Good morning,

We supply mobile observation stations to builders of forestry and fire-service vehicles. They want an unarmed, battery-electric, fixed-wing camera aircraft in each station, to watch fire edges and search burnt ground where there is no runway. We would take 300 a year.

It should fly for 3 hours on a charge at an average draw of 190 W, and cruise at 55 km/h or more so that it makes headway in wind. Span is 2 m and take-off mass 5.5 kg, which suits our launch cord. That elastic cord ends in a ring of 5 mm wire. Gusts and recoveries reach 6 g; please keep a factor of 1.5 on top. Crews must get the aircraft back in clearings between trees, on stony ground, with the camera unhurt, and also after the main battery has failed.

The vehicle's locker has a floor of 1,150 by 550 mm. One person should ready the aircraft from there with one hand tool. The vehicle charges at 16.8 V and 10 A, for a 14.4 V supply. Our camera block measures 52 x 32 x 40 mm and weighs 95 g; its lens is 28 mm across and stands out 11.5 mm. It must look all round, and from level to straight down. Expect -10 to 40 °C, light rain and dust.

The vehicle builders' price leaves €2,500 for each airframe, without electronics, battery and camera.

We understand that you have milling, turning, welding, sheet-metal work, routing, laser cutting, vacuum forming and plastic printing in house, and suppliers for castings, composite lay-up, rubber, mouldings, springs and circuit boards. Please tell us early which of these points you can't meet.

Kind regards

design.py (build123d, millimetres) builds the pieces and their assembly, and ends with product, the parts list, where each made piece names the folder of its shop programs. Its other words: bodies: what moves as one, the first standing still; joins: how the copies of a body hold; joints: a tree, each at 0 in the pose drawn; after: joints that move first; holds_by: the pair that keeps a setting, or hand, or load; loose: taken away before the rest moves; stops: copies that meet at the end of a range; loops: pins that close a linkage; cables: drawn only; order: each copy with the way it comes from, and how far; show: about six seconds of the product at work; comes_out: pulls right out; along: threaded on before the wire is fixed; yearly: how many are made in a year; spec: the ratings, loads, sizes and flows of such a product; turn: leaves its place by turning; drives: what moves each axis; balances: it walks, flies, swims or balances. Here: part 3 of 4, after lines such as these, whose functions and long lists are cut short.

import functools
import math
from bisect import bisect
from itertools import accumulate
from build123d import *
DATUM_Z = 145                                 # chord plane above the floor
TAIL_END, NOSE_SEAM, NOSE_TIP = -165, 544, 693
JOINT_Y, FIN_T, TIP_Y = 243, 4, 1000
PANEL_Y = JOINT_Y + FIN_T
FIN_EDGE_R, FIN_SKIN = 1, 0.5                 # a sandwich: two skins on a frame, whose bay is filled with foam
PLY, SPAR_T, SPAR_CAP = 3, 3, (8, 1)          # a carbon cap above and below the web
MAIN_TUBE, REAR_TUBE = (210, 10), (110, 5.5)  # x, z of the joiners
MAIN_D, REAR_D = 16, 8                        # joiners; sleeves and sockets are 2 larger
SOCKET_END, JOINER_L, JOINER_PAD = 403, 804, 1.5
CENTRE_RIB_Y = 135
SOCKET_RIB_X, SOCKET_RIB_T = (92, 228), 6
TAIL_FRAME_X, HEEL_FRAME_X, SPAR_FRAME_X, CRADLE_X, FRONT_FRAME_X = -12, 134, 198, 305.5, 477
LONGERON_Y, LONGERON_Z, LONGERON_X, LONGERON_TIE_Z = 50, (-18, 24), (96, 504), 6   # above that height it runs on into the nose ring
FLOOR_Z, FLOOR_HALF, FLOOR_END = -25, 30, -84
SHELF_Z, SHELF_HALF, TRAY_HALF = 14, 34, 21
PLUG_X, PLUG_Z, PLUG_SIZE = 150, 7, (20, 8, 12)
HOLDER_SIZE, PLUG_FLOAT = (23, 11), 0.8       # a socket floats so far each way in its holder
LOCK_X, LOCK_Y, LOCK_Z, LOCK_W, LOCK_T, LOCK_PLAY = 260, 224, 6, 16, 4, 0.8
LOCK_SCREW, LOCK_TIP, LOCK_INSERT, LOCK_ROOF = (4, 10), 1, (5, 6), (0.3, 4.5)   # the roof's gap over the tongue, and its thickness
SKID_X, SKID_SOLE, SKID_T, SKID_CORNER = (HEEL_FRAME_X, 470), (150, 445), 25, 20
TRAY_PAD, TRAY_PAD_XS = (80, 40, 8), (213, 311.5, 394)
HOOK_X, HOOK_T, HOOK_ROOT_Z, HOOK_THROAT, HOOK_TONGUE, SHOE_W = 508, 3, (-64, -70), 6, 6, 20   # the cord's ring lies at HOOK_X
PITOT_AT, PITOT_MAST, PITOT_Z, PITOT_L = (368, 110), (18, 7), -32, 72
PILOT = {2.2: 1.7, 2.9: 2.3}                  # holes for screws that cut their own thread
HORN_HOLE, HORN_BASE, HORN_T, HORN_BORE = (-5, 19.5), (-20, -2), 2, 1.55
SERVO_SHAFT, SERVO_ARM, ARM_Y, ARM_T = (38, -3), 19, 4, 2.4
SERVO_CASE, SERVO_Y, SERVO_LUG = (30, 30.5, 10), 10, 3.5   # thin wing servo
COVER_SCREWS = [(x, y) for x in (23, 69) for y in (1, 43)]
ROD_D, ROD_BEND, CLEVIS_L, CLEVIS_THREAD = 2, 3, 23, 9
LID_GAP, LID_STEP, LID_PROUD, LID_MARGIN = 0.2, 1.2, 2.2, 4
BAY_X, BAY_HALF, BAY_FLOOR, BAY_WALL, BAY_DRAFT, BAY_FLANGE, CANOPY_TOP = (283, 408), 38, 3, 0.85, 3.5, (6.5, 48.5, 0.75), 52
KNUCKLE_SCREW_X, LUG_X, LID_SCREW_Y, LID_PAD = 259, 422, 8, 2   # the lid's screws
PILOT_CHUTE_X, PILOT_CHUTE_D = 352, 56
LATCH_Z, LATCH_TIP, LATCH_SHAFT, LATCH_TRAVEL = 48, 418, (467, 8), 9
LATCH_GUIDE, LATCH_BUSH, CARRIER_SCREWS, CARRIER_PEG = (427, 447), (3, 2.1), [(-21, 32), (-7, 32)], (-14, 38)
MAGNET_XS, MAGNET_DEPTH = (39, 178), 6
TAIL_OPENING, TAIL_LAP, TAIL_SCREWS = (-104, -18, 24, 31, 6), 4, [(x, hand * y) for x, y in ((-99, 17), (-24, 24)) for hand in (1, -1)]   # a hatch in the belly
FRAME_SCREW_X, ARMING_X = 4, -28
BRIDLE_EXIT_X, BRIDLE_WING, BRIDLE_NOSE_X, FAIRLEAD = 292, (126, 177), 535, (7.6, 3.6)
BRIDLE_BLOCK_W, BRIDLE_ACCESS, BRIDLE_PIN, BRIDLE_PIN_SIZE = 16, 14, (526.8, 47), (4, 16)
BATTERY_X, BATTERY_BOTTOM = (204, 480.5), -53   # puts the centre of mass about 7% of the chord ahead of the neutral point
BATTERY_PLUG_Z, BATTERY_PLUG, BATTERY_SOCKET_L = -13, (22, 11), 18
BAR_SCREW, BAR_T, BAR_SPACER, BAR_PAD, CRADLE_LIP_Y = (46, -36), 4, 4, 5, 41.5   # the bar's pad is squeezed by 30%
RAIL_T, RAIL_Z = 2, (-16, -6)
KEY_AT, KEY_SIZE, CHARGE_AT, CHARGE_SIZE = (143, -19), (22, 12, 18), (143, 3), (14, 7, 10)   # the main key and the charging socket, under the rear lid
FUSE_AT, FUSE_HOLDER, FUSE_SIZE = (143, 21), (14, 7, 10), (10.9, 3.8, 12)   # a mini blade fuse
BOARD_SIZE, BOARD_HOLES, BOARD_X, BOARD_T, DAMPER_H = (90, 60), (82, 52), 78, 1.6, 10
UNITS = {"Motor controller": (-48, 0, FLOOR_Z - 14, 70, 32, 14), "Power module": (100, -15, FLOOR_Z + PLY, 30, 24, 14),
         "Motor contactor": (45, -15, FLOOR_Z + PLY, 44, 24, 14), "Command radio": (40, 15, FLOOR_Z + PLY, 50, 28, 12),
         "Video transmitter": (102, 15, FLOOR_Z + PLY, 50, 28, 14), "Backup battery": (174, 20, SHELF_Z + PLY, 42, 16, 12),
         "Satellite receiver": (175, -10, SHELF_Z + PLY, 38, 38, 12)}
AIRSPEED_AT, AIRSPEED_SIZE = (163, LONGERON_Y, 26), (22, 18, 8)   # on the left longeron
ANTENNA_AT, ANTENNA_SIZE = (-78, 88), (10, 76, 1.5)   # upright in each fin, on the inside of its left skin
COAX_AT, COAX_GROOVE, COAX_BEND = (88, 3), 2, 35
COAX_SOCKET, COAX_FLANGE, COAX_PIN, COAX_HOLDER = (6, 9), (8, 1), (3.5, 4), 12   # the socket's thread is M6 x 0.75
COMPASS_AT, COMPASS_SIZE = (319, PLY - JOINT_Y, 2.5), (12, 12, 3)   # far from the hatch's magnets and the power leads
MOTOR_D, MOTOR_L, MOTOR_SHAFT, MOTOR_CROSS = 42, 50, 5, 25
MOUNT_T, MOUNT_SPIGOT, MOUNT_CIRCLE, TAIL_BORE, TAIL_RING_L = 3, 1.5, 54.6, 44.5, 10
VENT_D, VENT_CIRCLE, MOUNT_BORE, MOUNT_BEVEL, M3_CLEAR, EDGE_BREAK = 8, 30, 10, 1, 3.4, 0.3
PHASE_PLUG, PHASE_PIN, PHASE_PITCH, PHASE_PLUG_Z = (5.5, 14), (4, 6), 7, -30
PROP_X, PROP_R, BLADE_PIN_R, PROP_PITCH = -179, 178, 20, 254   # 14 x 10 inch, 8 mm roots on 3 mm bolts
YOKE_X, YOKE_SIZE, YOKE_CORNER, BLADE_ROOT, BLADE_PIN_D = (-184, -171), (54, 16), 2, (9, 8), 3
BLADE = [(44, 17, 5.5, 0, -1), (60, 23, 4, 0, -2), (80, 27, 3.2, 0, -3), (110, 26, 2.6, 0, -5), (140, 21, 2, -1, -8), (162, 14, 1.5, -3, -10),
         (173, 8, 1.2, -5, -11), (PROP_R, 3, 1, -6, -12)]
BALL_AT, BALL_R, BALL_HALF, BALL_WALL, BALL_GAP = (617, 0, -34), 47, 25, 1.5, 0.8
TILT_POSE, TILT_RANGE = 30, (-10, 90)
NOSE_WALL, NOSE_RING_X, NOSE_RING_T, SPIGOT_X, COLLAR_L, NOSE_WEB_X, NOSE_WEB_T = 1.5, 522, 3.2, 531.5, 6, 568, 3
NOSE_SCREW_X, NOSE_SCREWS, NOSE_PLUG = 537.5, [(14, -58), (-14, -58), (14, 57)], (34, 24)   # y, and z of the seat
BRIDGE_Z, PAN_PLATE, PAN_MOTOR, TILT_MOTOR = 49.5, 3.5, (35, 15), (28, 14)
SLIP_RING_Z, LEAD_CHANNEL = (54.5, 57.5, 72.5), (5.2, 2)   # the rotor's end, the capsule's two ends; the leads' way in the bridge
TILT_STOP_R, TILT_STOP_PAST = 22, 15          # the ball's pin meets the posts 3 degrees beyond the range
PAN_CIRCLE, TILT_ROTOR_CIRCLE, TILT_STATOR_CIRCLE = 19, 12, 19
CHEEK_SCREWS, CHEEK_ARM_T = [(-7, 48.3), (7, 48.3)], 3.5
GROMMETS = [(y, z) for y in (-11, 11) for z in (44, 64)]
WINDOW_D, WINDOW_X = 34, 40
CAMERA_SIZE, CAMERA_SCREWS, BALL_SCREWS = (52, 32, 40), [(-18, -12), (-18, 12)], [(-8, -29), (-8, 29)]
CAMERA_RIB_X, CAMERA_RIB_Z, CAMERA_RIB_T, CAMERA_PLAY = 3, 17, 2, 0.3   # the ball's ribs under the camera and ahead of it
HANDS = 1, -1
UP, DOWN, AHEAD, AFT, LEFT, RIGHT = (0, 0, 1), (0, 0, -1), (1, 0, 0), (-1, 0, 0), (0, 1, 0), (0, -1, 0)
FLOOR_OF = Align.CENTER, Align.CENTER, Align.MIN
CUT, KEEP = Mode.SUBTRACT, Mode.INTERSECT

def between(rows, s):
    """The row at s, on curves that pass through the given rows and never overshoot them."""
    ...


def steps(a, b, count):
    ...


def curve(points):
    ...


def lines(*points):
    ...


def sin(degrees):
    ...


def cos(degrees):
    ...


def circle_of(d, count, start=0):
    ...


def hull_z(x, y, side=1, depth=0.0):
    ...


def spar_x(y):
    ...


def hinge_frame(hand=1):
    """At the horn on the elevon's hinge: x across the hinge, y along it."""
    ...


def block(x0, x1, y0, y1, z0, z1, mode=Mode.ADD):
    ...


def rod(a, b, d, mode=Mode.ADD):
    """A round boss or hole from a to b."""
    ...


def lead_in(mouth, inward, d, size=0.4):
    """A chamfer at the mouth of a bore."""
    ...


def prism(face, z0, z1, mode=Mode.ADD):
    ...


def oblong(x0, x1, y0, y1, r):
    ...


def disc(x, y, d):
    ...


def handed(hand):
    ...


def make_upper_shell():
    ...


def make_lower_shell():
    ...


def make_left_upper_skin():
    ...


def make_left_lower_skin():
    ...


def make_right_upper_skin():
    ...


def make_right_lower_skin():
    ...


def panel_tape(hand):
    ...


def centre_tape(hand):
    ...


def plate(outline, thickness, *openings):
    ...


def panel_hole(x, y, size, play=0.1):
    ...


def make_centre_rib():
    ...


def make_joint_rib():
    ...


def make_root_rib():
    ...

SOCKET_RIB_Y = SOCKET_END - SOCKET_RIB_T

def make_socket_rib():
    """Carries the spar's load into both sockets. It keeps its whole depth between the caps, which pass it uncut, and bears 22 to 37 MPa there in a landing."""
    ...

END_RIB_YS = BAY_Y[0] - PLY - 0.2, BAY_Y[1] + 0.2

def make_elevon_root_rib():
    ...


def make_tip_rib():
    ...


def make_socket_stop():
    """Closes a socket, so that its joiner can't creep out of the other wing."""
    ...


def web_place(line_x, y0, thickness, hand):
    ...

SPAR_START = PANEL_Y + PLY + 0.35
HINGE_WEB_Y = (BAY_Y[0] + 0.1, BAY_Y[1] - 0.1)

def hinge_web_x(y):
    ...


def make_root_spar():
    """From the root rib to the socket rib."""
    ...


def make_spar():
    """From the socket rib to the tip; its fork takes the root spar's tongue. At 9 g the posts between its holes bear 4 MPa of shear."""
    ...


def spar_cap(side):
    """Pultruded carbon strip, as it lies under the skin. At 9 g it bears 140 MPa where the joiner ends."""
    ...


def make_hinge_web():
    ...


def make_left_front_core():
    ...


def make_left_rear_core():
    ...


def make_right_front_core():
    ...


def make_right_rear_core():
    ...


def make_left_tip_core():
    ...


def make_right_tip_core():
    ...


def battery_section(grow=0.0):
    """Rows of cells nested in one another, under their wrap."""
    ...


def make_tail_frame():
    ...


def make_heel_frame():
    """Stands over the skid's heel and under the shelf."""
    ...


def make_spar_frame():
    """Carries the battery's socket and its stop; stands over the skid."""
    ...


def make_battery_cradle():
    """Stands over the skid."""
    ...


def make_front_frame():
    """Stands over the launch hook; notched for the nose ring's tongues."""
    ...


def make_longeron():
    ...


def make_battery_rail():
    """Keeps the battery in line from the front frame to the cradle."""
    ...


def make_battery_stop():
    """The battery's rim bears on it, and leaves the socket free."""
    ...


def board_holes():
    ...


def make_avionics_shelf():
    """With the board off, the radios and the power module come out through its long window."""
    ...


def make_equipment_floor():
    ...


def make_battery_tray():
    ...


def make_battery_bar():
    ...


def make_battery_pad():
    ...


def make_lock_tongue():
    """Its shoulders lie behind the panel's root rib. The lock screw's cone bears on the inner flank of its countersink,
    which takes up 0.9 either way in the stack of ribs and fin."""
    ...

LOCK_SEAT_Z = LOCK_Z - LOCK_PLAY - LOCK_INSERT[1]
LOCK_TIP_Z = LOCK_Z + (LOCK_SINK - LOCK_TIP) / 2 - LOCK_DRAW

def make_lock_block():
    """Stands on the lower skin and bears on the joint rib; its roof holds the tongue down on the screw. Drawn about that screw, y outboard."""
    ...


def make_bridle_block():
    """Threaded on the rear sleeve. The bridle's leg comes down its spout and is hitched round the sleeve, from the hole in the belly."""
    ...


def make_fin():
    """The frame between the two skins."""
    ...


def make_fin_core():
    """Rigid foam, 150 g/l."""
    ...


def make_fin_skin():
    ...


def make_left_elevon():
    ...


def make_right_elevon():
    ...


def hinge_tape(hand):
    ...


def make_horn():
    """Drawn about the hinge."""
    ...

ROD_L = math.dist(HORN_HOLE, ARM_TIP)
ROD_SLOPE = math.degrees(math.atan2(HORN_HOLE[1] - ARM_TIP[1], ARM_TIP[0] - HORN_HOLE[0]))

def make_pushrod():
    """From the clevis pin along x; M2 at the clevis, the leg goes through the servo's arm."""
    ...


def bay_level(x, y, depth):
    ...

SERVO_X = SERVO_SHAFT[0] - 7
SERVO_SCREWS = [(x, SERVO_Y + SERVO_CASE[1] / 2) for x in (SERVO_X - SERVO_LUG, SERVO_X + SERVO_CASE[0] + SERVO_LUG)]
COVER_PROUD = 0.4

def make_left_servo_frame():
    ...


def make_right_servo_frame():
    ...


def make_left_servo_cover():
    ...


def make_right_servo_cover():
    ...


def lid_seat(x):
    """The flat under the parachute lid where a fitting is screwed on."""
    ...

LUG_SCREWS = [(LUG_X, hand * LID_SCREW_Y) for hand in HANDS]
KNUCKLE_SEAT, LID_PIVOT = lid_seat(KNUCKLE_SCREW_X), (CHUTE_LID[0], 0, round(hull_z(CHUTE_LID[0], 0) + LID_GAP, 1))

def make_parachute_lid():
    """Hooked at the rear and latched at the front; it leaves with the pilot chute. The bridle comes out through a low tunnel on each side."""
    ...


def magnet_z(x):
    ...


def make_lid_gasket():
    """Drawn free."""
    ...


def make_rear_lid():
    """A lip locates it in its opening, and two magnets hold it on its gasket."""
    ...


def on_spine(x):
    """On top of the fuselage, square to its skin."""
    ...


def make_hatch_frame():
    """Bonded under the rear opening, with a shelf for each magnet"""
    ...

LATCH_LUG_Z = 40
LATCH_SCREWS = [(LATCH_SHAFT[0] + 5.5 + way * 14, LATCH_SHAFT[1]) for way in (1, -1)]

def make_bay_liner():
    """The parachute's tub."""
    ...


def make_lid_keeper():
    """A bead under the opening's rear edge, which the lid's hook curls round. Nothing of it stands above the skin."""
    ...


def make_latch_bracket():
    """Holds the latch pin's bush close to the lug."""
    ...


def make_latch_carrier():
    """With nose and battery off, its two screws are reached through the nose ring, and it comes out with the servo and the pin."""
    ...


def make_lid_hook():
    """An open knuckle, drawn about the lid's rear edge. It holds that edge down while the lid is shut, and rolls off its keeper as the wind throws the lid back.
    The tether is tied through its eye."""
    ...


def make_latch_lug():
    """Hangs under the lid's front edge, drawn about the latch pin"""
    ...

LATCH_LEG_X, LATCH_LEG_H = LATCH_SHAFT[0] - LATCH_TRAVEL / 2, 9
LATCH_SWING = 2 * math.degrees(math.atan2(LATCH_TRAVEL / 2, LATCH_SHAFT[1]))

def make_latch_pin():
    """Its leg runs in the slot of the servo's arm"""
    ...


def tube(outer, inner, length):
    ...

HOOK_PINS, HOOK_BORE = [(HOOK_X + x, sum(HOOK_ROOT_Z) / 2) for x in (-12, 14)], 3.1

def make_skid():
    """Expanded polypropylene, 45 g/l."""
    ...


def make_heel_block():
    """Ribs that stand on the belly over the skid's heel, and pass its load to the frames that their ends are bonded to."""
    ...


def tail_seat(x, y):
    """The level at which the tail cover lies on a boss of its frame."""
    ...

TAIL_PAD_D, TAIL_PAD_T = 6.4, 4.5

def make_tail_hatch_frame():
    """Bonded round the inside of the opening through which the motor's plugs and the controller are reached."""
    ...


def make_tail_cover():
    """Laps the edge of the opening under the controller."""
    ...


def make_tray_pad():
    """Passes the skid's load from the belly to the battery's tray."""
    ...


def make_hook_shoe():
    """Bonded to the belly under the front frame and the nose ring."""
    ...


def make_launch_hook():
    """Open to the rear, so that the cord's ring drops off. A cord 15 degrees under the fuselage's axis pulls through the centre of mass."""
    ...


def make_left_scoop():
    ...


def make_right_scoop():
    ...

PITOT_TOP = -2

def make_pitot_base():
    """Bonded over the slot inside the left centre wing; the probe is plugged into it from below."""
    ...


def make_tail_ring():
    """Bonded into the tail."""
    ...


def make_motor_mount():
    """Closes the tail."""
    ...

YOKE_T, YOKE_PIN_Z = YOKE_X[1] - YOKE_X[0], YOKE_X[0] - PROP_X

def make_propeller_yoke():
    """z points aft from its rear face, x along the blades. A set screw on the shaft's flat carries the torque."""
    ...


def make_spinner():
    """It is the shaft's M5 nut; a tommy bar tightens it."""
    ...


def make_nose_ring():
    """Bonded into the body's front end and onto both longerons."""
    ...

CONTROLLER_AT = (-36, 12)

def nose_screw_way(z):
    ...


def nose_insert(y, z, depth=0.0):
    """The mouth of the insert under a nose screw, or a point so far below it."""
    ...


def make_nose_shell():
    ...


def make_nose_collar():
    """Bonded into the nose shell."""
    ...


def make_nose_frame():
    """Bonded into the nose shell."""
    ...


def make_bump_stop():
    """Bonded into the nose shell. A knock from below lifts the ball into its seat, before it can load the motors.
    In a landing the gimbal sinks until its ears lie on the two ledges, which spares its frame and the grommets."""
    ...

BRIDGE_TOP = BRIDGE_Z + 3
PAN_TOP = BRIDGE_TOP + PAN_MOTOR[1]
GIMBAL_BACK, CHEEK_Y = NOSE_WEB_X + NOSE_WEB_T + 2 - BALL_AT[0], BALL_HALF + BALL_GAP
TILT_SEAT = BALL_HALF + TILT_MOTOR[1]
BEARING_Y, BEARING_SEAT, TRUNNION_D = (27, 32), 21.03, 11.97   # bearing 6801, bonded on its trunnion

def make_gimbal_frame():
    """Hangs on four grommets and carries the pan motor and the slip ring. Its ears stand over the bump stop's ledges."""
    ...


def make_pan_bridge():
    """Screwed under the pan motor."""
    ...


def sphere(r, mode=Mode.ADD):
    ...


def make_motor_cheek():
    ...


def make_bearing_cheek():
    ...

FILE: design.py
def ball_half(hand):
    """Half of the camera's ball, looking along x. The window sits in a groove of both halves, and two spigots locate one in the other.
    Three ribs catch the camera in a landing, wherever it looks."""
    side, inner = BALL_HALF - 2, BALL_R - BALL_WALL
    with BuildPart() as room:
        sphere(inner)
        block(-BALL_R, WINDOW_X - 1.4, 0, side, -BALL_R, BALL_R, KEEP)
        block(CAMERA_RIB_X - CAMERA_RIB_T / 2, CAMERA_RIB_X + CAMERA_RIB_T / 2, 0, side, -BALL_R, -CAMERA_SIZE[2] / 2 - CAMERA_PLAY, CUT)
        for z in (-CAMERA_RIB_Z, CAMERA_RIB_Z):
            block(CAMERA_SIZE[0] / 2 + CAMERA_PLAY, BALL_R, 0, side, z - CAMERA_RIB_T / 2, z + CAMERA_RIB_T / 2, CUT)
    with BuildPart() as p:
        sphere(BALL_R)
        block(-BALL_R, WINDOW_X + 3.2, 0, BALL_HALF, -BALL_R, BALL_R, KEEP)
        add(room.part, mode=CUT)
        for x, z in BALL_SCREWS:
            rod((x, 0, z), (x, side, z), 10)
        rod((0, 0, 0), (BALL_R, 0, 0), WINDOW_D - 3, CUT)
        rod((WINDOW_X - 0.1, 0, 0), (WINDOW_X + 2.1, 0, 0), WINDOW_D + 0.3, CUT)
        if hand > 0:
            for x, z in BALL_SCREWS:
                rod((x, 0, z), (x, 12, z), PILOT[2.9], CUT)
                lead_in((x, 0, z), LEFT, 6.3, 0.3)
            with BuildSketch(Plane.XZ):   # one socket is round, the other a slot
                with Locations(BALL_SCREWS[0]):
                    Circle(6.3 / 2)
                with Locations(BALL_SCREWS[1]):
                    SlotOverall(7.4, 6.3, rotation=90)
            extrude(amount=-2.2, mode=CUT)
            rod((TILT_STOP_R, side, 0), (TILT_STOP_R, BALL_HALF + 4, 0), 4)
            for x, z in circle_of(TILT_ROTOR_CIRCLE, 3, 90):
                rod((x, side, z), (x, BALL_HALF, z), 2.4, CUT)
        else:
            for x, z in BALL_SCREWS:
                rod((x, -2, z), (x, 0, z), 6)
                rod((x, -2, z), (x, BALL_HALF, z), 3.6, CUT)
                rod((x, 3, z), (x, BALL_HALF, z), 6.2, CUT)
            for x, z in CAMERA_SCREWS:
                rod((x, CAMERA_SIZE[1] / 2, z), (x, side, z), 8)
                rod((x, 0, z), (x, BALL_HALF, z), 2.4, CUT)
                rod((x, CAMERA_SIZE[1] / 2 + 3, z), (x, BALL_HALF, z), 4.6, CUT)
            rod((0, BALL_HALF, 0), (0, BEARING_Y[0], 0), 14.5)
            rod((0, BALL_HALF, 0), (0, BEARING_Y[1], 0), TRUNNION_D)
            chamfer(p.edges().group_by(Axis.Y)[-1], 0.4)
            rod((0, side, 0), (0, BEARING_Y[1], 0), 7.5, CUT)
        handed(hand)
    return p.part


def make_left_ball_half():
    return ball_half(1)


def make_right_ball_half():
    return ball_half(-1)


def make_autopilot_board():
    return plate(oblong(-BOARD_SIZE[0] / 2, BOARD_SIZE[0] / 2, -BOARD_SIZE[1] / 2, BOARD_SIZE[1] / 2, 3), BOARD_T,
                 *(disc(x - BOARD_X, y, 3.2) for x, y in board_holes()))


# ================================================================ bought pieces
HEADS = {("ISO4762", 2): (3.8, 2), ("ISO4762", 3): (5.5, 3), ("ISO4762", 4): (7, 4), ("ISO7380", 3): (5.7, 1.65), ("TAPPING", 2.2): (4.2, 1.8), ("TAPPING", 2.9): (5.5, 2.4)}


def screw(standard, d, length):
    across, high = HEADS[standard, d]
    tip = (0.1 * d, 0.8 * d) if standard == "TAPPING" else (0.38 * d, 0.12 * d)
    crown = {"ISO4762": (0.46, 0.9), "ISO7380": (0.22, 0.2), "TAPPING": (0.33, 0.55)}[standard]
    with BuildPart() as p:
        with BuildSketch(Plane.XZ):
            Polygon((0, -length), (tip[0], -length), (d / 2, tip[1] - length), (d / 2, 0), (across / 2, 0), (across / 2, crown[1] * high),
                    (crown[0] * across, high), (0, high), align=None)
        revolve(axis=Axis.Z)
        with BuildSketch(Plane.XY.offset(high)):
            if standard == "TAPPING":
                Rectangle(d, d / 4)
                Rectangle(d / 4, d)
            else:
                RegularPolygon(0.38 * d, 6)
        extrude(amount=-0.6 * high, mode=CUT)
    return p.part


def pin(d, length):
    with BuildPart() as p:
        Cylinder(d / 2, length, align=FLOOR_OF)
        chamfer(p.edges().filter_by(GeomType.CIRCLE), d / 10)
    return p.part


def puck(d, z0, z1, bore=0.0):
    with BuildPart() as p:
        rod((0, 0, z0), (0, 0, z1), d)
        if bore:
            rod((0, 0, z0), (0, 0, z1), bore, CUT)
    return p.part


def module(long, wide, high):
    """An electronic unit in its case or sleeve."""
    with BuildPart() as p:
        Box(long, wide, high, align=FLOOR_OF)
        fillet(p.edges().filter_by(Axis.Z), min(2, wide / 4))
    return p.part


def nut(d, across, high, collar=0.0):
    with BuildPart() as p:
        with BuildSketch():
            RegularPolygon(across / 2, 6, major_radius=False)
        extrude(amount=high)
        if collar:
            rod((0, 0, high), (0, 0, high + collar), across - 0.5)
        rod((0, 0, 0), (0, 0, high + collar), d, CUT)
    return p.part


BLADE_BOLT_L, BLADE_BOLT_SHANK = 22, 14


def make_blade_bolt():
    with BuildPart() as p:
        add(screw("ISO4762", BLADE_PIN_D, BLADE_BOLT_L))
        add(tube(BLADE_PIN_D + 1, BLADE_PIN_D - 0.03, BLADE_BOLT_SHANK).moved(Location((0, 0, -BLADE_BOLT_SHANK))), mode=CUT)
    return p.part


def make_lock_screw():
    """ISO 4027, with a 90 degree cone; its tip lies at z = 0."""
    d, length = LOCK_SCREW
    with BuildPart() as p:
        with BuildSketch(Plane.XZ):
            Polygon((0, 0), (LOCK_TIP / 2, 0), (d / 2, (LOCK_TIP - d) / 2), (d / 2, -length), (0, -length), align=None)
        revolve(axis=Axis.Z)
        with BuildSketch(Plane.XY.offset(-length)):
            RegularPolygon(d / 4, 6, major_radius=False)
        extrude(amount=2.5, mode=CUT)
    return p.part


def make_t_nut():
    with BuildPart() as p:
        rod((0, 0, -1), (0, 0, 0), 11)
        rod((0, 0, 0), (0, 0, PLY - 0.2), 4.5)
        rod((0, 0, -1), (0, 0, PLY), 3, CUT)
    return p.part


def make_damper():
    with BuildPart() as p:
        Cylinder(4, DAMPER_H, align=FLOOR_OF)
        for z in (0, DAMPER_H - 4):
            rod((0, 0, z), (0, 0, z + 4), 3, CUT)
    return p.part


def make_grommet():
    with BuildPart() as p:
        rod((0, 0, -2), (0, 0, 0), 9)
        rod((0, 0, 0), (0, 0, NOSE_WEB_T), 6)
        rod((0, 0, NOSE_WEB_T), (0, 0, NOSE_WEB_T + 2), 9)
        rod((0, 0, -2), (0, 0, NOSE_WEB_T + 2), 3, CUT)
    return p.part


def socket(long, high, deep):
    """Its mouth lies at z = 0."""
    with BuildPart() as p:
        block(-long / 2, long / 2, -high / 2, high / 2, -deep, 0)
        block(1.5 - long / 2, long / 2 - 1.5, 1.5 - high / 2, high / 2 - 1.5, 4 - deep, 0, CUT)
    return p.part


def make_floating_socket():
    """The insert floats in its holder, and its funnel leads the plug in."""
    (long, high, deep), (hold_long, hold_high) = PLUG_SIZE, HOLDER_SIZE
    with BuildPart() as p:
        block(-hold_long / 2, hold_long / 2, -hold_high / 2, hold_high / 2, -deep, 0)
        prism(panel_hole(0, 0, PLUG_SIZE, PLUG_FLOAT), 1 - deep, 0, CUT)
        add(socket(long, high, deep))
        extrude(panel_hole(0, 0, PLUG_SIZE, -0.6), amount=1, dir=DOWN, taper=45, mode=CUT)
    return p.part


def make_plug():
    long, high, deep = PLUG_SIZE
    with BuildPart() as p:
        block(1.6 - long / 2, long / 2 - 1.6, 1.6 - high / 2, high / 2 - 1.6, 5 - deep, FIN_T)
        chamfer(p.edges().group_by(Axis.Z)[0], 0.6)
        block(-long / 2, long / 2, -high / 2, high / 2, FIN_T, FIN_T + deep)
    return p.part


def make_main_key():
    """A plug with its poles bridged, and a grip."""
    long, high, deep = KEY_SIZE
    with BuildPart() as p:
        block(1.55 - long / 2, long / 2 - 1.55, 1.55 - high / 2, high / 2 - 1.55, 5 - deep, 0)
        block(-long / 2, long / 2, -high / 2, high / 2, 0, 12)
        with BuildSketch(Plane.XZ):
            add(oblong(-long / 2 + 1, long / 2 - 1, 6, 30, 5) - disc(0, 21, 11))
        extrude(amount=2, both=True)
    return p.part


def make_charging_cap():
    """Its stopper is squeezed into the socket's mouth."""
    long, high, _ = CHARGE_SIZE
    with BuildPart() as p:
        block(1.4 - long / 2, long / 2 - 1.4, 1.4 - high / 2, high / 2 - 1.4, -4, 0)
        prism(oblong(-long / 2, long / 2, -high / 2, high / 2, 1), 0, 5)
    return p.part


def make_antenna_socket():
    """z points outboard from the joint rib's face. Its flange takes the push of mating, and its nut the pull."""
    (d, long), (across, high), (pin_d, pin_l) = COAX_SOCKET, COAX_FLANGE, COAX_PIN
    with BuildPart() as p:
        add(nut(pin_d, across, high))
        rod((0, 0, -long), (0, 0, 0), d)
        rod((0, 0, -pin_l - 1), (0, 0, high), pin_d + 0.1, CUT)
        lead_in((0, 0, high), DOWN, pin_d + 0.1, 0.8)
    return p.part


def make_antenna_plug():
    """Its holder lies flush in the fin, with a recess for the socket's flange."""
    (d, long), recess = COAX_PIN, COAX_FLANGE[1] + 0.5
    with BuildPart() as p:
        rod((0, 0, 0), (0, 0, FIN_T), COAX_HOLDER)
        rod((0, 0, 0), (0, 0, recess), COAX_HOLDER - 1.6, CUT)
        rod((0, 0, -long), (0, 0, recess), d)
    return p.part


PHASE_PLUGS = [(UNITS["Motor controller"][0] - UNITS["Motor controller"][3] / 2, k * PHASE_PITCH, PHASE_PLUG_Z) for k in (-1, 0, 1)]


def make_motor_controller():
    """With three sockets for the motor's plugs in its rear face."""
    x, y, z, *size = UNITS["Motor controller"]
    with BuildPart() as p:
        add(module(*size))
        for at in PHASE_PLUGS:
            mouth = Vector(at) - (x, y, z)
            rod(mouth, mouth + (PHASE_PIN[1] + 1, 0, 0), PHASE_PIN[0], CUT)
    return p.part


def make_phase_plug():
    with BuildPart() as p:
        rod((0, 0, -PHASE_PIN[1]), (0, 0, 0), PHASE_PIN[0])
        rod((0, 0, 0), (0, 0, PHASE_PLUG[1]), PHASE_PLUG[0])
    return p.part


def make_pilot_chute():
    """Its spring, 120 long when free, is squeezed flat between the packed canopy and the lid."""
    return puck(PILOT_CHUTE_D, CANOPY_TOP, round(hull_z(PILOT_CHUTE_X, PILOT_CHUTE_D / 2, 1, -LID_STEP - 0.1), 1) + 0.3)


def make_battery():
    """Along z from its rear face, where its plug stands out. The plug's two poles and the pull strap aren't drawn"""
    wide, high = BATTERY_PLUG
    with BuildPart() as p:
        prism(battery_section(), 0, BATTERY_X[1] - BATTERY_X[0])
        block(1.6 - wide / 2, wide / 2 - 1.6, BATTERY_PLUG_Z + 1.6 - high / 2, BATTERY_PLUG_Z + high / 2 - 1.6, -12, 0)
    return p.part


def make_canopy():
    with BuildPart() as p:
        block(BAY_X[0] + 1.5, BAY_X[1] - 1.5, 0.5 - BAY_HALF, BAY_HALF - 0.5, BAY_FLOOR, CANOPY_TOP)
        fillet(p.edges(), 12)
    return p.part


def make_wing_servo():
    """The case, from its shaft; y runs along the shaft."""
    long, wide, high = SERVO_CASE
    x = SERVO_X - SERVO_SHAFT[0]
    with BuildPart() as p:
        block(x, x + long, 0, wide, -high / 2, high / 2)
        prism(oblong(x - 2 * SERVO_LUG, x + long + 2 * SERVO_LUG, wide / 2 - 4, wide / 2 + 4, 2), -1, 1)
        for sx, _ in SERVO_SCREWS:
            rod((sx - SERVO_SHAFT[0], wide / 2, -1), (sx - SERVO_SHAFT[0], wide / 2, 1), 2.4, CUT)
        rod((0, 0, 0), (0, 6, 0), 6.1, CUT)
    return p.part


def arm_outline(length, hub=4.0, tip=2.5):
    return Face(Wire([Edge.make_three_point_arc((0, hub), (-hub, 0), (0, -hub)), *lines((0, -hub), (length, -tip)),
                      Edge.make_three_point_arc((length, -tip), (length + tip, 0), (length, tip)), *lines((length, tip), (0, hub))]))


def make_wing_servo_arm():
    """Output shaft, 25 teeth and 6 across, with its arm; z points out of the case."""
    stand = SERVO_Y - ARM_Y - ARM_T
    with BuildPart() as p:
        rod((0, 0, -5.9), (0, 0, stand), 6)
        rod((0, 0, 0.2), (0, 0, stand), 8)
        prism(arm_outline(SERVO_ARM), stand, stand + ARM_T)
        rod((SERVO_ARM, 0, 0), (SERVO_ARM, 0, 10), ROD_D + 0.05, CUT)
    return p.part


def make_clevis():
    """From its pin along x; M2 for the rod."""
    with BuildPart() as p:
        with BuildSketch(Plane.XZ):
            SlotCenterPoint((5, 0), (0, 0), 4)
        extrude(amount=2.3, both=True)
        rod((10, 0, 0), (CLEVIS_L, 0, 0), 3.8)
        block(-3, 9, -HORN_T / 2 - 0.1, HORN_T / 2 + 0.1, -3, 3, CUT)
        rod((0, -3, 0), (0, 3, 0), 1.5, CUT)
        rod((CLEVIS_L - CLEVIS_THREAD, 0, 0), (CLEVIS_L, 0, 0), ROD_D, CUT)
    return p.part


def make_latch_servo():
    """The case, from its shaft at the level of its lugs."""
    with BuildPart() as p:
        block(-6, 17, -6, 6, -14.5, 7.5)
        block(-11, 22, -6, 6, 0, 2)
        rod((0, 0, 7.5), (0, 0, 11), 11)
        rod((0, 0, 5), (0, 0, 11), 4.9, CUT)
        for x, _ in LATCH_SCREWS:
            rod((x - LATCH_SHAFT[0], 0, 0), (x - LATCH_SHAFT[0], 0, 2), 2.4, CUT)
    return p.part


def make_latch_arm():
    with BuildPart() as p:
        rod((0, 0, 5.1), (0, 0, 12), 4.8)
        prism(arm_outline(LATCH_SHAFT[1] + 1.5, 3.5, 2.8), 12, 12 + ARM_T)
        with BuildSketch(Plane.XY.offset(12)):
            SlotCenterPoint((LATCH_SHAFT[1] + 0.5, 0), (LATCH_SHAFT[1] + 1.3, 0), ROD_D + 0.1)
        extrude(amount=ARM_T, mode=CUT)
    return p.part


def make_pitot_probe():
    """Total pressure at its tip, static pressure at its sides; two bores open on top."""
    long, wide = PITOT_MAST
    with BuildPart() as p:
        prism(oblong(0.15 - long / 2, long / 2 - 0.15, 0.15 - wide / 2, wide / 2 - 0.15, 2.9), PITOT_Z - 3, PITOT_TOP)
        rod((0, 0, PITOT_Z), (PITOT_L, 0, PITOT_Z), 4)
        rod((4, 0, PITOT_Z), (PITOT_L, 0, PITOT_Z), 1.5, CUT)
        rod((-4, -4, PITOT_Z + 6), (-4, 4, PITOT_Z + 6), 1, CUT)
        for x, z in ((4.5, PITOT_Z), (-4, PITOT_Z + 6)):
            rod((x, 0, z - 0.9), (x, 0, PITOT_TOP), 1.6, CUT)
    return p.part


def make_arming_switch():
    with BuildPart() as p:
        rod((0, 0, -16), (0, 0, 0), 10)
        rod((0, 0, 0), (0, 0, 0.8), 12.5)
        rod((0, 0, -10), (0, 0, 1), 3.6, CUT)
    return p.part


def make_arming_pin():
    with BuildPart() as p:
        rod((0, 0, -9.9), (0, 0, 0.8), 3.5)
        rod((0, 0, 0.8), (0, 0, 4), 6)
    return p.part


def make_motor_stator():
    """z points forward from the mounting face."""
    with BuildPart() as p:
        Cylinder(MOTOR_D / 2, 9, align=FLOOR_OF)
        with PolarLocations(VENT_CIRCLE / 2, 4, 45):
            Hole(VENT_D / 2)
        rod((0, 0, 9), (0, 0, 12), 14)
        rod((0, 0, 12), (0, 0, MOTOR_L - 6), MOTOR_D - 7)
        rod((0, 0, 0), (0, 0, MOTOR_L), MOTOR_SHAFT + 0.05, CUT)
        for x, y in circle_of(MOTOR_CROSS, 4):
            rod((x, y, 0), (x, y, 6), 3, CUT)
    return p.part


MOTOR_FACE = TAIL_END + MOUNT_SPIGOT
SHAFT_SEAT, SHAFT_NUT, SHAFT_END = (x - MOTOR_FACE for x in (YOKE_X[1], YOKE_X[0], YOKE_X[0] - 9))


def make_motor_rotor():
    """Bell and shaft, with a collar for the yoke, a flat and an M5 end."""
    with BuildPart() as p:
        rod((0, 0, 10), (0, 0, MOTOR_L), MOTOR_D)
        rod((0, 0, 10), (0, 0, MOTOR_L - 4), MOTOR_D - 6.4, CUT)
        for x, y in circle_of(24, 5):
            rod((x, y, MOTOR_L - 4), (x, y, MOTOR_L), 8, CUT)
        rod((0, 0, SHAFT_END), (0, 0, MOTOR_L), MOTOR_SHAFT)
        rod((0, 0, SHAFT_SEAT), (0, 0, -0.1), 8)
        block(-3, 3, -3, 0.5 - MOTOR_SHAFT / 2, SHAFT_NUT + 2, SHAFT_SEAT - 2, CUT)
    return p.part


def make_blade():
    """From its pin: x along the blade, y toward the trailing edge, z with the thrust."""
    thick, wide = BLADE_ROOT

    def section(r):
        _, chord, t, sweep, rake = between([(30, wide - 0.8, thick - 1.4, 0, 0), *BLADE], r)
        grown = min((r - 30) / (BLADE[0][0] - 30), 1)
        pitch, camber = grown * math.degrees(math.atan2(PROP_PITCH, 2 * math.pi * r)), grown * 0.04
        shape = [(chord / 2 * cos(a), t / 2 * sin(a) * (1 + 5 * camber * cos(a)) + camber * chord * sin(a) ** 2) for a in steps(0, 360, 16)]
        points = [(r - BLADE_PIN_R, v * sin(pitch) - u * cos(pitch) - sweep, rake + u * sin(pitch) + v * cos(pitch)) for u, v in shape]
        return Wire([curve(points[:9]), curve(points[8:])])

    with BuildPart() as p:
        with BuildSketch(Plane.XZ):
            Circle(thick / 2)
            Rectangle(12, thick, align=(Align.MIN, Align.CENTER))
        extrude(amount=wide / 2, both=True)
        add(Solid.make_loft([section(r) for r in (30, 36, 44, 52, *range(60, 170, 15), 173, PROP_R)]))
        rod((0, -wide, 0), (0, wide, 0), BLADE_PIN_D + 0.03, CUT)
    return p.part


def gimbal_stator(size, bore, circle, start):
    """A gimbal motor lies along z from its rotor's face."""
    d, long = size
    with BuildPart() as p:
        rod((0, 0, long - 4), (0, 0, long), d)
        rod((0, 0, 4.1), (0, 0, long - 4), d - 7)
        rod((0, 0, 0), (0, 0, long), bore, CUT)
        for x, y in circle_of(circle, 3, start):
            rod((x, y, long - 3.6), (x, y, long), 2, CUT)
    return p.part


def gimbal_rotor(size, bore, circle, count, start):
    d, long = size
    with BuildPart() as p:
        rod((0, 0, 0), (0, 0, long - 4.1), d)
        rod((0, 0, 4), (0, 0, long), d - 6.9, CUT)
        rod((0, 0, 0), (0, 0, long), bore, CUT)
        for x, y in circle_of(circle, count, start):
            rod((x, y, 0), (x, y, 3.6), 2, CUT)
    return p.part


def make_slip_ring():
    """A 12.5 mm capsule, about the ball's centre."""
    _, bottom, top = SLIP_RING_Z
    with BuildPart() as p:
        rod((0, 0, bottom), (0, 0, top), 12.5)
        rod((0, 0, bottom), (0, 0, PAN_TOP), 5.1, CUT)
    return p.part


def make_camera():
    long, wide, high = CAMERA_SIZE
    with BuildPart() as p:
        Box(long, wide, high)
        fillet(p.edges().filter_by(Axis.X), 3)
        rod((long / 2, 0, 0), (WINDOW_X - 2.5, 0, 0), 28)
        rod((WINDOW_X - 4, 0, 0), (WINDOW_X, 0, 0), 23, CUT)
        for x, z in CAMERA_SCREWS:
            rod((x, -wide / 2, z), (x, 4 - wide / 2, z), 2, CUT)
    return p.part


# ================================================================ places
DATUM = Location((0, 0, DATUM_Z))


def facing(point, z=UP, x=None):
    """At a point, with the piece's z and x along the given ways."""
    return Location(Plane(point, x or (LEFT if z[0] else AHEAD), z))


def place(point, z=UP, x=None):
    return DATUM * facing(point, z, x)


def upright(y, thickness=PLY):
    """A flat piece that stands fore and aft, with its middle at y."""
    return place((0, y + thickness / 2, 0), RIGHT)


def ribs_at(y, piece, thickness=PLY):
    return [upright(hand * (y + thickness / 2), thickness) * piece for hand in HANDS]


def on_fin(hand, depth=FIN_SKIN):
    """So far under a fin's left face."""
    return upright(hand * (JOINT_Y + FIN_T / 2), FIN_T) * Location((0, 0, depth))


def on_spar(piece):
    return [DATUM * web_place(spar_x, SPAR_START, SPAR_T, hand) * piece for hand in HANDS]


def on_wing(hand, x=0.0, y=0.0, z=0.0):
    return DATUM * hinge_frame(hand) * Location((x, hand * y, z))


def flipped(hand):
    return Rot(90 - 90 * hand, 0, 0)


def on_rod(hand):
    return on_wing(hand, HORN_HOLE[0], 0, HORN_HOLE[1]) * Rot(0, ROD_SLOPE, 0) * flipped(hand)


def unit(name):
    x, y, z, *size = UNITS[name]
    return place((x, y, z)) * module(*size)


def on_coax(hand):
    return place((COAX_AT[0], hand * JOINT_Y, COAX_AT[1]), (0, hand, 0))


def blade_place(hand):
    return place((PROP_X, hand * BLADE_PIN_R, 0), (0, hand, 0), AFT)


MOUNT, YOKE, MOTOR = (place((x, 0, 0), way) for x, way in ((TAIL_END, AHEAD), (YOKE_X[0], AFT), (MOTOR_FACE, AHEAD)))
BALL = place(BALL_AT)
TILTED = BALL * Rot(0, TILT_POSE, 0)
LATCH = place((*LATCH_SHAFT, LATCH_LUG_Z))
ARMING = DATUM * on_spine(ARMING_X) * Location((0, 0, 0.1))
BAR_X, SOCKET_L, NOSE_SOCKET_X = FRONT_FRAME_X + PLY + BAR_SPACER, SOCKET_END - PANEL_Y, SPIGOT_X - FIN_T
BOARD_Z = SHELF_Z + PLY + DAMPER_H
KEY, CHARGE, FUSE = (place((*at, SHELF_Z + 2 * PLY), UP, LEFT) for at in (KEY_AT, CHARGE_AT, FUSE_AT))

if __name__ == "__main__":
    assembly = Compound(children=[
        DATUM * make_upper_shell(),  # Upper shell-1
        DATUM * make_lower_shell(),  # Lower shell-1
        place((TAIL_FRAME_X, 0, 0), AHEAD) * make_tail_frame(),  # Tail frame-1
        place((HEEL_FRAME_X, 0, 0), AHEAD) * make_heel_frame(),  # Heel frame-1
        DATUM * make_heel_block(),  # Heel block-1
        place((SPAR_FRAME_X, 0, 0), AHEAD) * make_spar_frame(),  # Spar frame-1
        place((CRADLE_X, 0, 0), AHEAD) * make_battery_cradle(),  # Battery cradle-1
        place((FRONT_FRAME_X, 0, 0), AHEAD) * make_front_frame(),  # Front frame-1
        *ribs_at(LONGERON_Y, make_longeron()),  # Longeron
        *ribs_at(CENTRE_RIB_Y, make_centre_rib()),  # Centre rib
        *ribs_at(JOINT_Y - PLY, make_joint_rib()),  # Joint rib
        place((0, 0, SHELF_Z)) * make_avionics_shelf(),  # Avionics shelf-1
        place((0, 0, FLOOR_Z)) * make_equipment_floor(),  # Equipment floor-1
        place((0, 0, BATTERY_BOTTOM - PLY)) * make_battery_tray(),  # Battery tray-1
        *[place((x + TRAY_PAD[0] / 2, 0, BATTERY_BOTTOM - PLY - TRAY_PAD[2])) * make_tray_pad() for x in TRAY_PAD_XS],  # Tray pad
        *ribs_at(LONGERON_Y - RAIL_T, make_battery_rail(), RAIL_T),  # Battery rail
        place((SPAR_FRAME_X + PLY, 0, 0), AHEAD) * make_battery_stop(),  # Battery stop-1

        DATUM * centre_tape(1),  # Left centre tape-1
        DATUM * centre_tape(-1),  # Right centre tape-1
        place((MAIN_TUBE[0], -JOINT_Y, MAIN_TUBE[1]), LEFT) * tube(MAIN_D + 2, MAIN_D, 2 * JOINT_Y),  # Main sleeve-1
        place((REAR_TUBE[0], -JOINT_Y, REAR_TUBE[1]), LEFT) * tube(REAR_D + 2, REAR_D, 2 * JOINT_Y),  # Rear sleeve-1
        place((MAIN_TUBE[0], -JOINER_L / 2, MAIN_TUBE[1]), LEFT) * tube(MAIN_D - 0.1, MAIN_D - 3, JOINER_L),  # Main joiner-1
        place((REAR_TUBE[0], -JOINER_L / 2, REAR_TUBE[1]), LEFT) * tube(REAR_D - 0.1, REAR_D - 2, JOINER_L),  # Rear joiner-1
        *[place((LOCK_X, hand * LOCK_Y, 0), UP, (hand, 0, 0)) * make_lock_block() for hand in HANDS],  # Lock block
        *[place((LOCK_X, hand * LOCK_Y, LOCK_SEAT_Z), DOWN) * puck(LOCK_INSERT[0], -LOCK_INSERT[1], 0, LOCK_SCREW[0]) for hand in HANDS],  # Lock insert
        *[place((LOCK_X, hand * LOCK_Y, LOCK_TIP_Z)) * make_lock_screw() for hand in HANDS],  # Lock screw, locking patch
        *[place((0, hand * BRIDLE_WING[1], 0)) * make_bridle_block() for hand in HANDS],  # Bridle block
        place((BRIDLE_PIN[0], -BRIDLE_PIN_SIZE[1] / 2, BRIDLE_PIN[1]), LEFT) * pin(*BRIDLE_PIN_SIZE),  # Bridle pin-1
        *[place((PLUG_X, hand * JOINT_Y, PLUG_Z), (0, hand, 0)) * make_floating_socket() for hand in HANDS],  # Wing socket
        DATUM * make_tail_ring(),  # Tail ring-1
        DATUM * make_tail_hatch_frame(),  # Tail hatch frame-1
        DATUM * make_tail_cover(),  # Tail cover-1
        *[place((x, y, tail_seat(x, y) - TAIL_PAD_T), DOWN) * screw("TAPPING", 2.2, 9.5) for x, y in TAIL_SCREWS],  # Tail cover screw
        DATUM * make_nose_ring(),  # Nose ring-1
        *ribs_at(0, make_skid(), SKID_T),  # Skid
        DATUM * make_left_scoop(),  # Left scoop-1
        DATUM * make_right_scoop(),  # Right scoop-1
        DATUM * make_hook_shoe(),  # Hook shoe-1
        upright(0, HOOK_T) * make_launch_hook(),  # Launch hook-1
        *[place((x, -SHOE_W / 2, z), LEFT) * pin(3, SHOE_W) for x, z in HOOK_PINS],  # Hook pin
        DATUM * make_pitot_base(),  # Pitot base-1
        place((*PITOT_AT, 0)) * make_pitot_probe(),  # Pitot probe-1
        *[on_fin(hand) * make_fin() for hand in HANDS],  # Fin
        *[on_fin(hand) * make_fin_core() for hand in HANDS],  # Fin core
        *[on_fin(hand, depth) * make_fin_skin() for depth in (0, FIN_T - FIN_SKIN) for hand in HANDS],  # Fin skin

        DATUM * make_left_upper_skin(),  # Left upper skin-1
        DATUM * make_left_lower_skin(),  # Left lower skin-1
        DATUM * make_right_upper_skin(),  # Right upper skin-1
        DATUM * make_right_lower_skin(),  # Right lower skin-1
        *on_spar(make_root_spar()),  # Root spar
        *on_spar(make_spar()),  # Spar
        *on_spar(spar_cap(1)),  # Upper spar cap
        *on_spar(spar_cap(-1)),  # Lower spar cap
        DATUM * make_left_front_core(),  # Left front core-1
        DATUM * make_left_rear_core(),  # Left rear core-1
        DATUM * make_right_front_core(),  # Right front core-1
        DATUM * make_right_rear_core(),  # Right rear core-1
        DATUM * make_left_tip_core(),  # Left tip core-1
        DATUM * make_right_tip_core(),  # Right tip core-1
        DATUM * panel_tape(1),  # Left nose tape-1
        DATUM * panel_tape(-1),  # Right nose tape-1
        *[DATUM * web_place(hinge_web_x, HINGE_WEB_Y[0], PLY, hand) * make_hinge_web() for hand in HANDS],  # Hinge web
        *ribs_at(PANEL_Y, make_root_rib()),  # Root rib
        *ribs_at(SOCKET_RIB_Y, make_socket_rib(), SOCKET_RIB_T),  # Socket rib
        *ribs_at(END_RIB_YS[0], make_elevon_root_rib()),  # Elevon root rib
        *ribs_at(END_RIB_YS[1], make_tip_rib()),  # Tip rib
        *[place((MAIN_TUBE[0], hand * PANEL_Y, MAIN_TUBE[1]), (0, hand, 0)) * tube(MAIN_D + 2, MAIN_D, SOCKET_L) for hand in HANDS],  # Main socket
        *[place((REAR_TUBE[0], hand * PANEL_Y, REAR_TUBE[1]), (0, hand, 0)) * tube(REAR_D + 2, REAR_D, SOCKET_L) for hand in HANDS],  # Rear socket
        *[place((x, hand * SOCKET_END, z), (0, hand, 0)) * make_socket_stop() for x, z in (MAIN_TUBE, REAR_TUBE) for hand in HANDS],  # Socket stop
        *[place((MAIN_TUBE[0], hand * SOCKET_END, MAIN_TUBE[1]), (0, -hand, 0)) * puck(MAIN_D, 0, JOINER_PAD) for hand in HANDS],  # Main joiner pad
        *[place((REAR_TUBE[0], hand * SOCKET_END, REAR_TUBE[1]), (0, -hand, 0)) * puck(REAR_D, 0, JOINER_PAD) for hand in HANDS],  # Rear joiner pad
        *[place((LOCK_X, hand * LOCK_Y, LOCK_Z), UP, (hand, 0, 0)) * make_lock_tongue() for hand in HANDS],  # Lock tongue
        *[place((PLUG_X, hand * JOINT_Y, PLUG_Z), (0, hand, 0)) * make_plug() for hand in HANDS],  # Wing plug
        DATUM * make_left_elevon(),  # Left elevon-1
        DATUM * make_right_elevon(),  # Right elevon-1
        DATUM * hinge_tape(1),  # Left hinge tape-1
        DATUM * hinge_tape(-1),  # Right hinge tape-1
        *[on_wing(hand) * facing((0, HORN_T / 2, 0), RIGHT) * make_horn() for hand in HANDS],  # Horn
        on_wing(1) * make_left_servo_frame(),  # Left servo frame-1
        on_wing(-1) * make_right_servo_frame(),  # Right servo frame-1
        on_wing(1) * make_left_servo_cover(),  # Left servo cover-1
        on_wing(-1) * make_right_servo_cover(),  # Right servo cover-1
        *[on_wing(hand, x, y, bay_level(x, y, -COVER_PROUD - 0.4)) * flipped(-1) * screw("TAPPING", 2.2, 6.5) for hand in HANDS for x, y in COVER_SCREWS],  # Cover screw
        *[on_wing(hand, SERVO_SHAFT[0], SERVO_Y, SERVO_SHAFT[1]) * flipped(hand) * make_wing_servo() for hand in HANDS],  # Elevon servo
        *[on_wing(hand, SERVO_SHAFT[0], SERVO_Y, SERVO_SHAFT[1]) * facing((0, 0, 0), (0, -hand, 0), UP) * make_wing_servo_arm() for hand in HANDS],  # Elevon servo arm
        *[on_wing(hand, x, y, SERVO_SHAFT[1] + 1) * screw("TAPPING", 2.2, 6.5) for hand in HANDS for x, y in SERVO_SCREWS],  # Servo screw
        *[on_rod(hand) * make_pushrod() for hand in HANDS],  # Pushrod
        *[on_rod(hand) * make_clevis() for hand in HANDS],  # Clevis
        *[on_rod(hand) * facing((0, -2.5, 0), LEFT) * pin(1.5, 5) for hand in HANDS],  # Clevis pin
        *[on_rod(hand) * facing((CLEVIS_L, 0, 0), AHEAD) * nut(ROD_D, 4, 1.6) for hand in HANDS],  # Clevis nut
        *[on_rod(hand) * facing((ROD_L, ARM_Y + ARM_T + 0.2, 0), LEFT) * tube(4.5, ROD_D, 2) for hand in HANDS],  # Rod keeper

        DATUM * make_rear_lid(),  # Rear lid-1
        DATUM * make_lid_gasket(),  # Lid gasket-1
        DATUM * make_hatch_frame(),  # Hatch frame-1
        DATUM * on_spine(FRAME_SCREW_X) * screw("TAPPING", 2.9, 9.5),  # Frame screw-1
        *[place((x, 0, magnet_z(x))) * puck(8, 0, 3) for x in MAGNET_XS],  # Lid magnet
        *[place((x, 0, magnet_z(x) - 3)) * puck(8, 0, 3) for x in MAGNET_XS],  # Frame magnet
        DATUM * make_parachute_lid(),  # Parachute lid-1
        *[place((x, y, lid_seat(x) + LID_PAD)) * screw("TAPPING", 2.2, 6.5) for x, y in LUG_SCREWS],  # Lid screw
        place((KNUCKLE_SCREW_X, 0, KNUCKLE_SEAT + LID_PAD)) * screw("TAPPING", 2.9, 9.5),  # Lid hook screw-1
        DATUM * make_bay_liner(),  # Bay liner-1
        DATUM * make_lid_keeper(),  # Lid keeper-1
        DATUM * make_latch_bracket(),  # Latch bracket-1
        place((LATCH_GUIDE[0], 0, LATCH_Z), AHEAD) * tube(*LATCH_BUSH, LATCH_GUIDE[1] - LATCH_GUIDE[0]),  # Latch bush-1
        DATUM * make_latch_carrier(),  # Latch carrier-1
        *[place((LATCH_GUIDE[1] + 3, y, z), AHEAD) * screw("TAPPING", 2.9, 9.5) for y, z in CARRIER_SCREWS],  # Carrier screw
        DATUM * make_canopy(),  # Parachute-1
        place((PILOT_CHUTE_X, 0, 0)) * make_pilot_chute(),  # Pilot chute-1
        place(LID_PIVOT) * make_lid_hook(),  # Lid hook-1
        place((LUG_X, 0, LATCH_Z)) * make_latch_lug(),  # Latch lug-1
        place((LATCH_LEG_X, 0, LATCH_Z)) * make_latch_pin(),  # Latch pin-1
        LATCH * make_latch_servo(),  # Latch servo-1
        LATCH * Rot(0, 0, -90 - LATCH_SWING / 2) * make_latch_arm(),  # Latch servo arm-1
        *[place((x, y, LATCH_LUG_Z + 2)) * screw("TAPPING", 2.2, 6.5) for x, y in LATCH_SCREWS],  # Latch screw

        place((BATTERY_X[0], 0, 0), AHEAD) * make_battery(),  # Battery-1
        place((BATTERY_X[0] - 1, 0, BATTERY_PLUG_Z), AHEAD) * socket(*BATTERY_PLUG, BATTERY_SOCKET_L),  # Battery socket-1
        KEY * socket(*KEY_SIZE),  # Key socket-1
        KEY * make_main_key(),  # Main key-1
        CHARGE * socket(*CHARGE_SIZE),  # Charging socket-1
        CHARGE * make_charging_cap(),  # Charging cap-1
        FUSE * socket(*FUSE_HOLDER),  # Fuse holder-1
        FUSE * Location((0, 0, 4 - FUSE_HOLDER[2])) * module(*FUSE_SIZE),  # Charging fuse-1
        place((BAR_X, 0, 0), AHEAD) * make_battery_bar(),  # Battery bar-1
        place((BAR_X - BAR_PAD, 0, 0), AHEAD) * make_battery_pad(),  # Battery pad-1
        *[place((BAR_X, hand * BAR_SCREW[0], BAR_SCREW[1]), AFT) * tube(7, 3.2, BAR_SPACER) for hand in HANDS],  # Bar spacer
        *[place((FRONT_FRAME_X, hand * BAR_SCREW[0], BAR_SCREW[1]), AHEAD) * make_t_nut() for hand in HANDS],  # Tee nut
        *[place((BAR_X + BAR_T, hand * BAR_SCREW[0], BAR_SCREW[1]), AHEAD) * screw("ISO7380", 3, 12) for hand in HANDS],  # Bar screw, locking patch
        place((BOARD_X, 0, BOARD_Z)) * make_autopilot_board(),  # Autopilot board-1
        *[place((x, y, SHELF_Z + PLY)) * make_damper() for x, y in board_holes()],  # Board damper
        *[place((x, y, SHELF_Z), DOWN) * screw("ISO7380", 3, 6) for x, y in board_holes()],  # Damper screw, thread lock
        *[place((x, y, BOARD_Z + BOARD_T)) * screw("ISO7380", 3, 5) for x, y in board_holes()],  # Board screw, thread lock
        place(UNITS["Motor controller"][:3]) * make_motor_controller(),  # Motor controller-1
        *[place(at, AFT) * make_phase_plug() for at in PHASE_PLUGS],  # Phase plug
        unit("Power module"),  # Power module-1
        unit("Motor contactor"),  # Motor contactor-1
        unit("Command radio"),  # Command radio-1
        unit("Video transmitter"),  # Video transmitter-1
        unit("Backup battery"),  # Backup battery-1
        unit("Satellite receiver"),  # Satellite receiver-1
        place(AIRSPEED_AT, RIGHT) * module(*AIRSPEED_SIZE),  # Airspeed sensor-1
        *[on_fin(hand) * Location(ANTENNA_AT) * module(*ANTENNA_SIZE) for hand in HANDS],  # Antenna
        *[on_coax(hand) * make_antenna_plug() for hand in HANDS],  # Antenna plug
        *[on_coax(hand) * make_antenna_socket() for hand in HANDS],  # Antenna socket
        *[on_coax(hand) * facing((0, 0, -PLY), DOWN) * nut(COAX_SOCKET[0], 10, 3.2) for hand in HANDS],  # Antenna nut
        place(COMPASS_AT, LEFT) * module(*COMPASS_SIZE),  # Compass-1
        ARMING * make_arming_switch(),  # Arming switch-1
        ARMING * make_arming_pin(),  # Arming pin-1

        MOUNT * make_motor_mount(),  # Motor mount-1
        *[MOUNT * facing((x, y, 0), DOWN) * puck(4, -4, 0, 3) for x, y in circle_of(MOUNT_CIRCLE, 4, 45)],  # Tail insert
        *[MOUNT * facing((x, y, -MOUNT_T), DOWN) * screw("ISO7380", 3, 8) for x, y in circle_of(MOUNT_CIRCLE, 4, 45)],  # Mount screw, thread lock
        *[MOUNT * facing((x, y, -MOUNT_T), DOWN) * screw("ISO7380", 3, 10) for x, y in circle_of(MOTOR_CROSS, 4)],  # Motor screw, thread lock
        MOTOR * make_motor_stator(),  # Motor stator-1
        MOTOR * make_motor_rotor(),  # Motor rotor-1
        YOKE * make_propeller_yoke(),  # Propeller yoke-1
        YOKE * facing((0, MOTOR_SHAFT / 2 - 0.5 + 5, -YOKE_T / 2), LEFT) * puck(4, -5, 0),  # Set screw, thread lock-1
        *[place((PROP_X, hand * BLADE_PIN_R, hand * YOKE_SIZE[1] / 2), (0, 0, hand)) * make_blade_bolt() for hand in HANDS],  # Blade bolt
        *[place((PROP_X, hand * BLADE_PIN_R, -hand * YOKE_SIZE[1] / 2), (0, 0, -hand)) * nut(BLADE_PIN_D, 5.5, 2.4, 1.6) for hand in HANDS],  # Blade nut
        *[blade_place(hand) * make_blade() for hand in HANDS],  # Propeller blade
        YOKE * make_spinner(),  # Spinner-1

        DATUM * make_nose_shell(),  # Nose shell-1
        DATUM * make_nose_collar(),  # Nose collar-1
        place((NOSE_WEB_X, 0, 0), AHEAD) * make_nose_frame(),  # Nose frame-1
        DATUM * make_bump_stop(),  # Bump stop-1
        *[place(nose_insert(y, z), nose_screw_way(z)) * puck(4, -4, 0, 3) for y, z in NOSE_SCREWS],  # Nose insert
        *[place((NOSE_SCREW_X, y, z), nose_screw_way(z)) * screw("ISO7380", 3, 8) for y, z in NOSE_SCREWS],  # Nose screw, locking patch
        place((NOSE_SOCKET_X, *NOSE_PLUG), AHEAD) * make_floating_socket(),  # Nose socket-1
        place((NOSE_SOCKET_X, *NOSE_PLUG), AHEAD) * make_plug(),  # Nose plug-1
        place((NOSE_WEB_X, *CONTROLLER_AT), AFT) * module(30, 30, 6),  # Gimbal controller-1
        *[place((NOSE_WEB_X, y, BALL_AT[2] + z), AHEAD) * make_grommet() for y, z in GROMMETS],  # Grommet
        *[place((NOSE_WEB_X - 2, y, BALL_AT[2] + z), AFT) * tube(7, 3.2, 0.5) for y, z in GROMMETS],  # Grommet washer
        *[place((NOSE_WEB_X - 2.5, y, BALL_AT[2] + z), AFT) * screw("TAPPING", 2.9, 16) for y, z in GROMMETS],  # Grommet screw
        BALL * make_gimbal_frame(),  # Gimbal frame-1
        BALL * facing((0, 0, BRIDGE_TOP)) * gimbal_stator(PAN_MOTOR, 12.8, PAN_CIRCLE, 60),  # Pan stator-1
        BALL * facing((0, 0, BRIDGE_TOP)) * gimbal_rotor(PAN_MOTOR, 12.8, PAN_CIRCLE, 4, 45),  # Pan rotor-1
        *[BALL * facing((x, y, PAN_TOP + PAN_PLATE)) * screw("ISO4762", 2, 6) for x, y in circle_of(PAN_CIRCLE, 3, 60)],  # Pan stator screw, thread lock
        *[BALL * facing((x, y, BRIDGE_Z), DOWN) * screw("ISO4762", 2, 6) for x, y in circle_of(PAN_CIRCLE, 4, 45)],  # Pan rotor screw, thread lock
        BALL * make_slip_ring(),  # Slip ring-1
        BALL * puck(5, SLIP_RING_Z[0], PAN_TOP - 0.1),  # Slip ring rotor-1
        BALL * make_pan_bridge(),  # Pan bridge-1
        BALL * make_motor_cheek(),  # Motor cheek-1
        BALL * make_bearing_cheek(),  # Bearing cheek-1
        *[BALL * facing((x, hand * (CHEEK_Y + CHEEK_ARM_T), z), (0, hand, 0)) * screw("TAPPING", 2.2, 9.5) for hand in HANDS for x, z in CHEEK_SCREWS],  # Cheek screw
        BALL * facing((0, BALL_HALF, 0), LEFT) * gimbal_stator(TILT_MOTOR, 4, TILT_STATOR_CIRCLE, -30),  # Tilt stator-1
        TILTED * facing((0, BALL_HALF, 0), LEFT) * gimbal_rotor(TILT_MOTOR, 4, TILT_ROTOR_CIRCLE, 3, -90),  # Tilt rotor-1
        *[BALL * facing((x, TILT_SEAT + 3, z), LEFT) * screw("ISO4762", 2, 6) for x, z in circle_of(TILT_STATOR_CIRCLE, 3, 30)],  # Tilt stator screw, thread lock
        *[TILTED * facing((x, BALL_HALF - 2, z), RIGHT) * screw("ISO4762", 2, 5) for x, z in circle_of(TILT_ROTOR_CIRCLE, 3, 90)],  # Tilt rotor screw, thread lock
        BALL * facing((0, -BEARING_Y[0], 0), RIGHT) * tube(21, 15.1, 5),  # Tilt bearing outer ring-1
        BALL * facing((0, -BEARING_Y[0], 0), RIGHT) * tube(14.9, 12, 5),  # Tilt bearing inner ring-1
        TILTED * make_left_ball_half(),  # Left ball half-1
        TILTED * make_right_ball_half(),  # Right ball half-1
        *[TILTED * facing((x, -3, z), RIGHT) * screw("TAPPING", 2.9, 13) for x, z in BALL_SCREWS],  # Ball screw
        TILTED * make_camera(),  # Camera-1
        *[TILTED * facing((x, -CAMERA_SIZE[1] / 2 - 3, z), RIGHT) * screw("ISO4762", 2, 6) for x, z in CAMERA_SCREWS],  # Camera screw, thread lock
        TILTED * facing((WINDOW_X, 0, 0), AHEAD) * puck(WINDOW_D, 0, 2),  # Window-1
    ])


# ================================================================ product
def world(point, frame=DATUM):
    return [round(v, 2) for v in (frame * Location(point)).position]


def way(vector, frame=DATUM):
    return [round(v, 4) for v in ((frame * Location(vector)).position - frame.position).normalized()]


def copies(name, *numbers):
    return [f"{name}-{n}" for n in numbers or (1,)]


def ones(*names):
    return [f"{name}-1" for name in names]


def made(material, finish, *names, **more):
    return {name: {"folder": name.lower().replace(" ", "_"), "material": material, "finish": finish, **more} for name in names}


def bought(what, finish, material, grams, *names, **more):
    return {name: {"bought": what, "finish": finish, "material": material, "grams": grams, **more} for name in names}


def standard(what, *names, **more):
    return {name: {"bought": what, **more} for name in names}
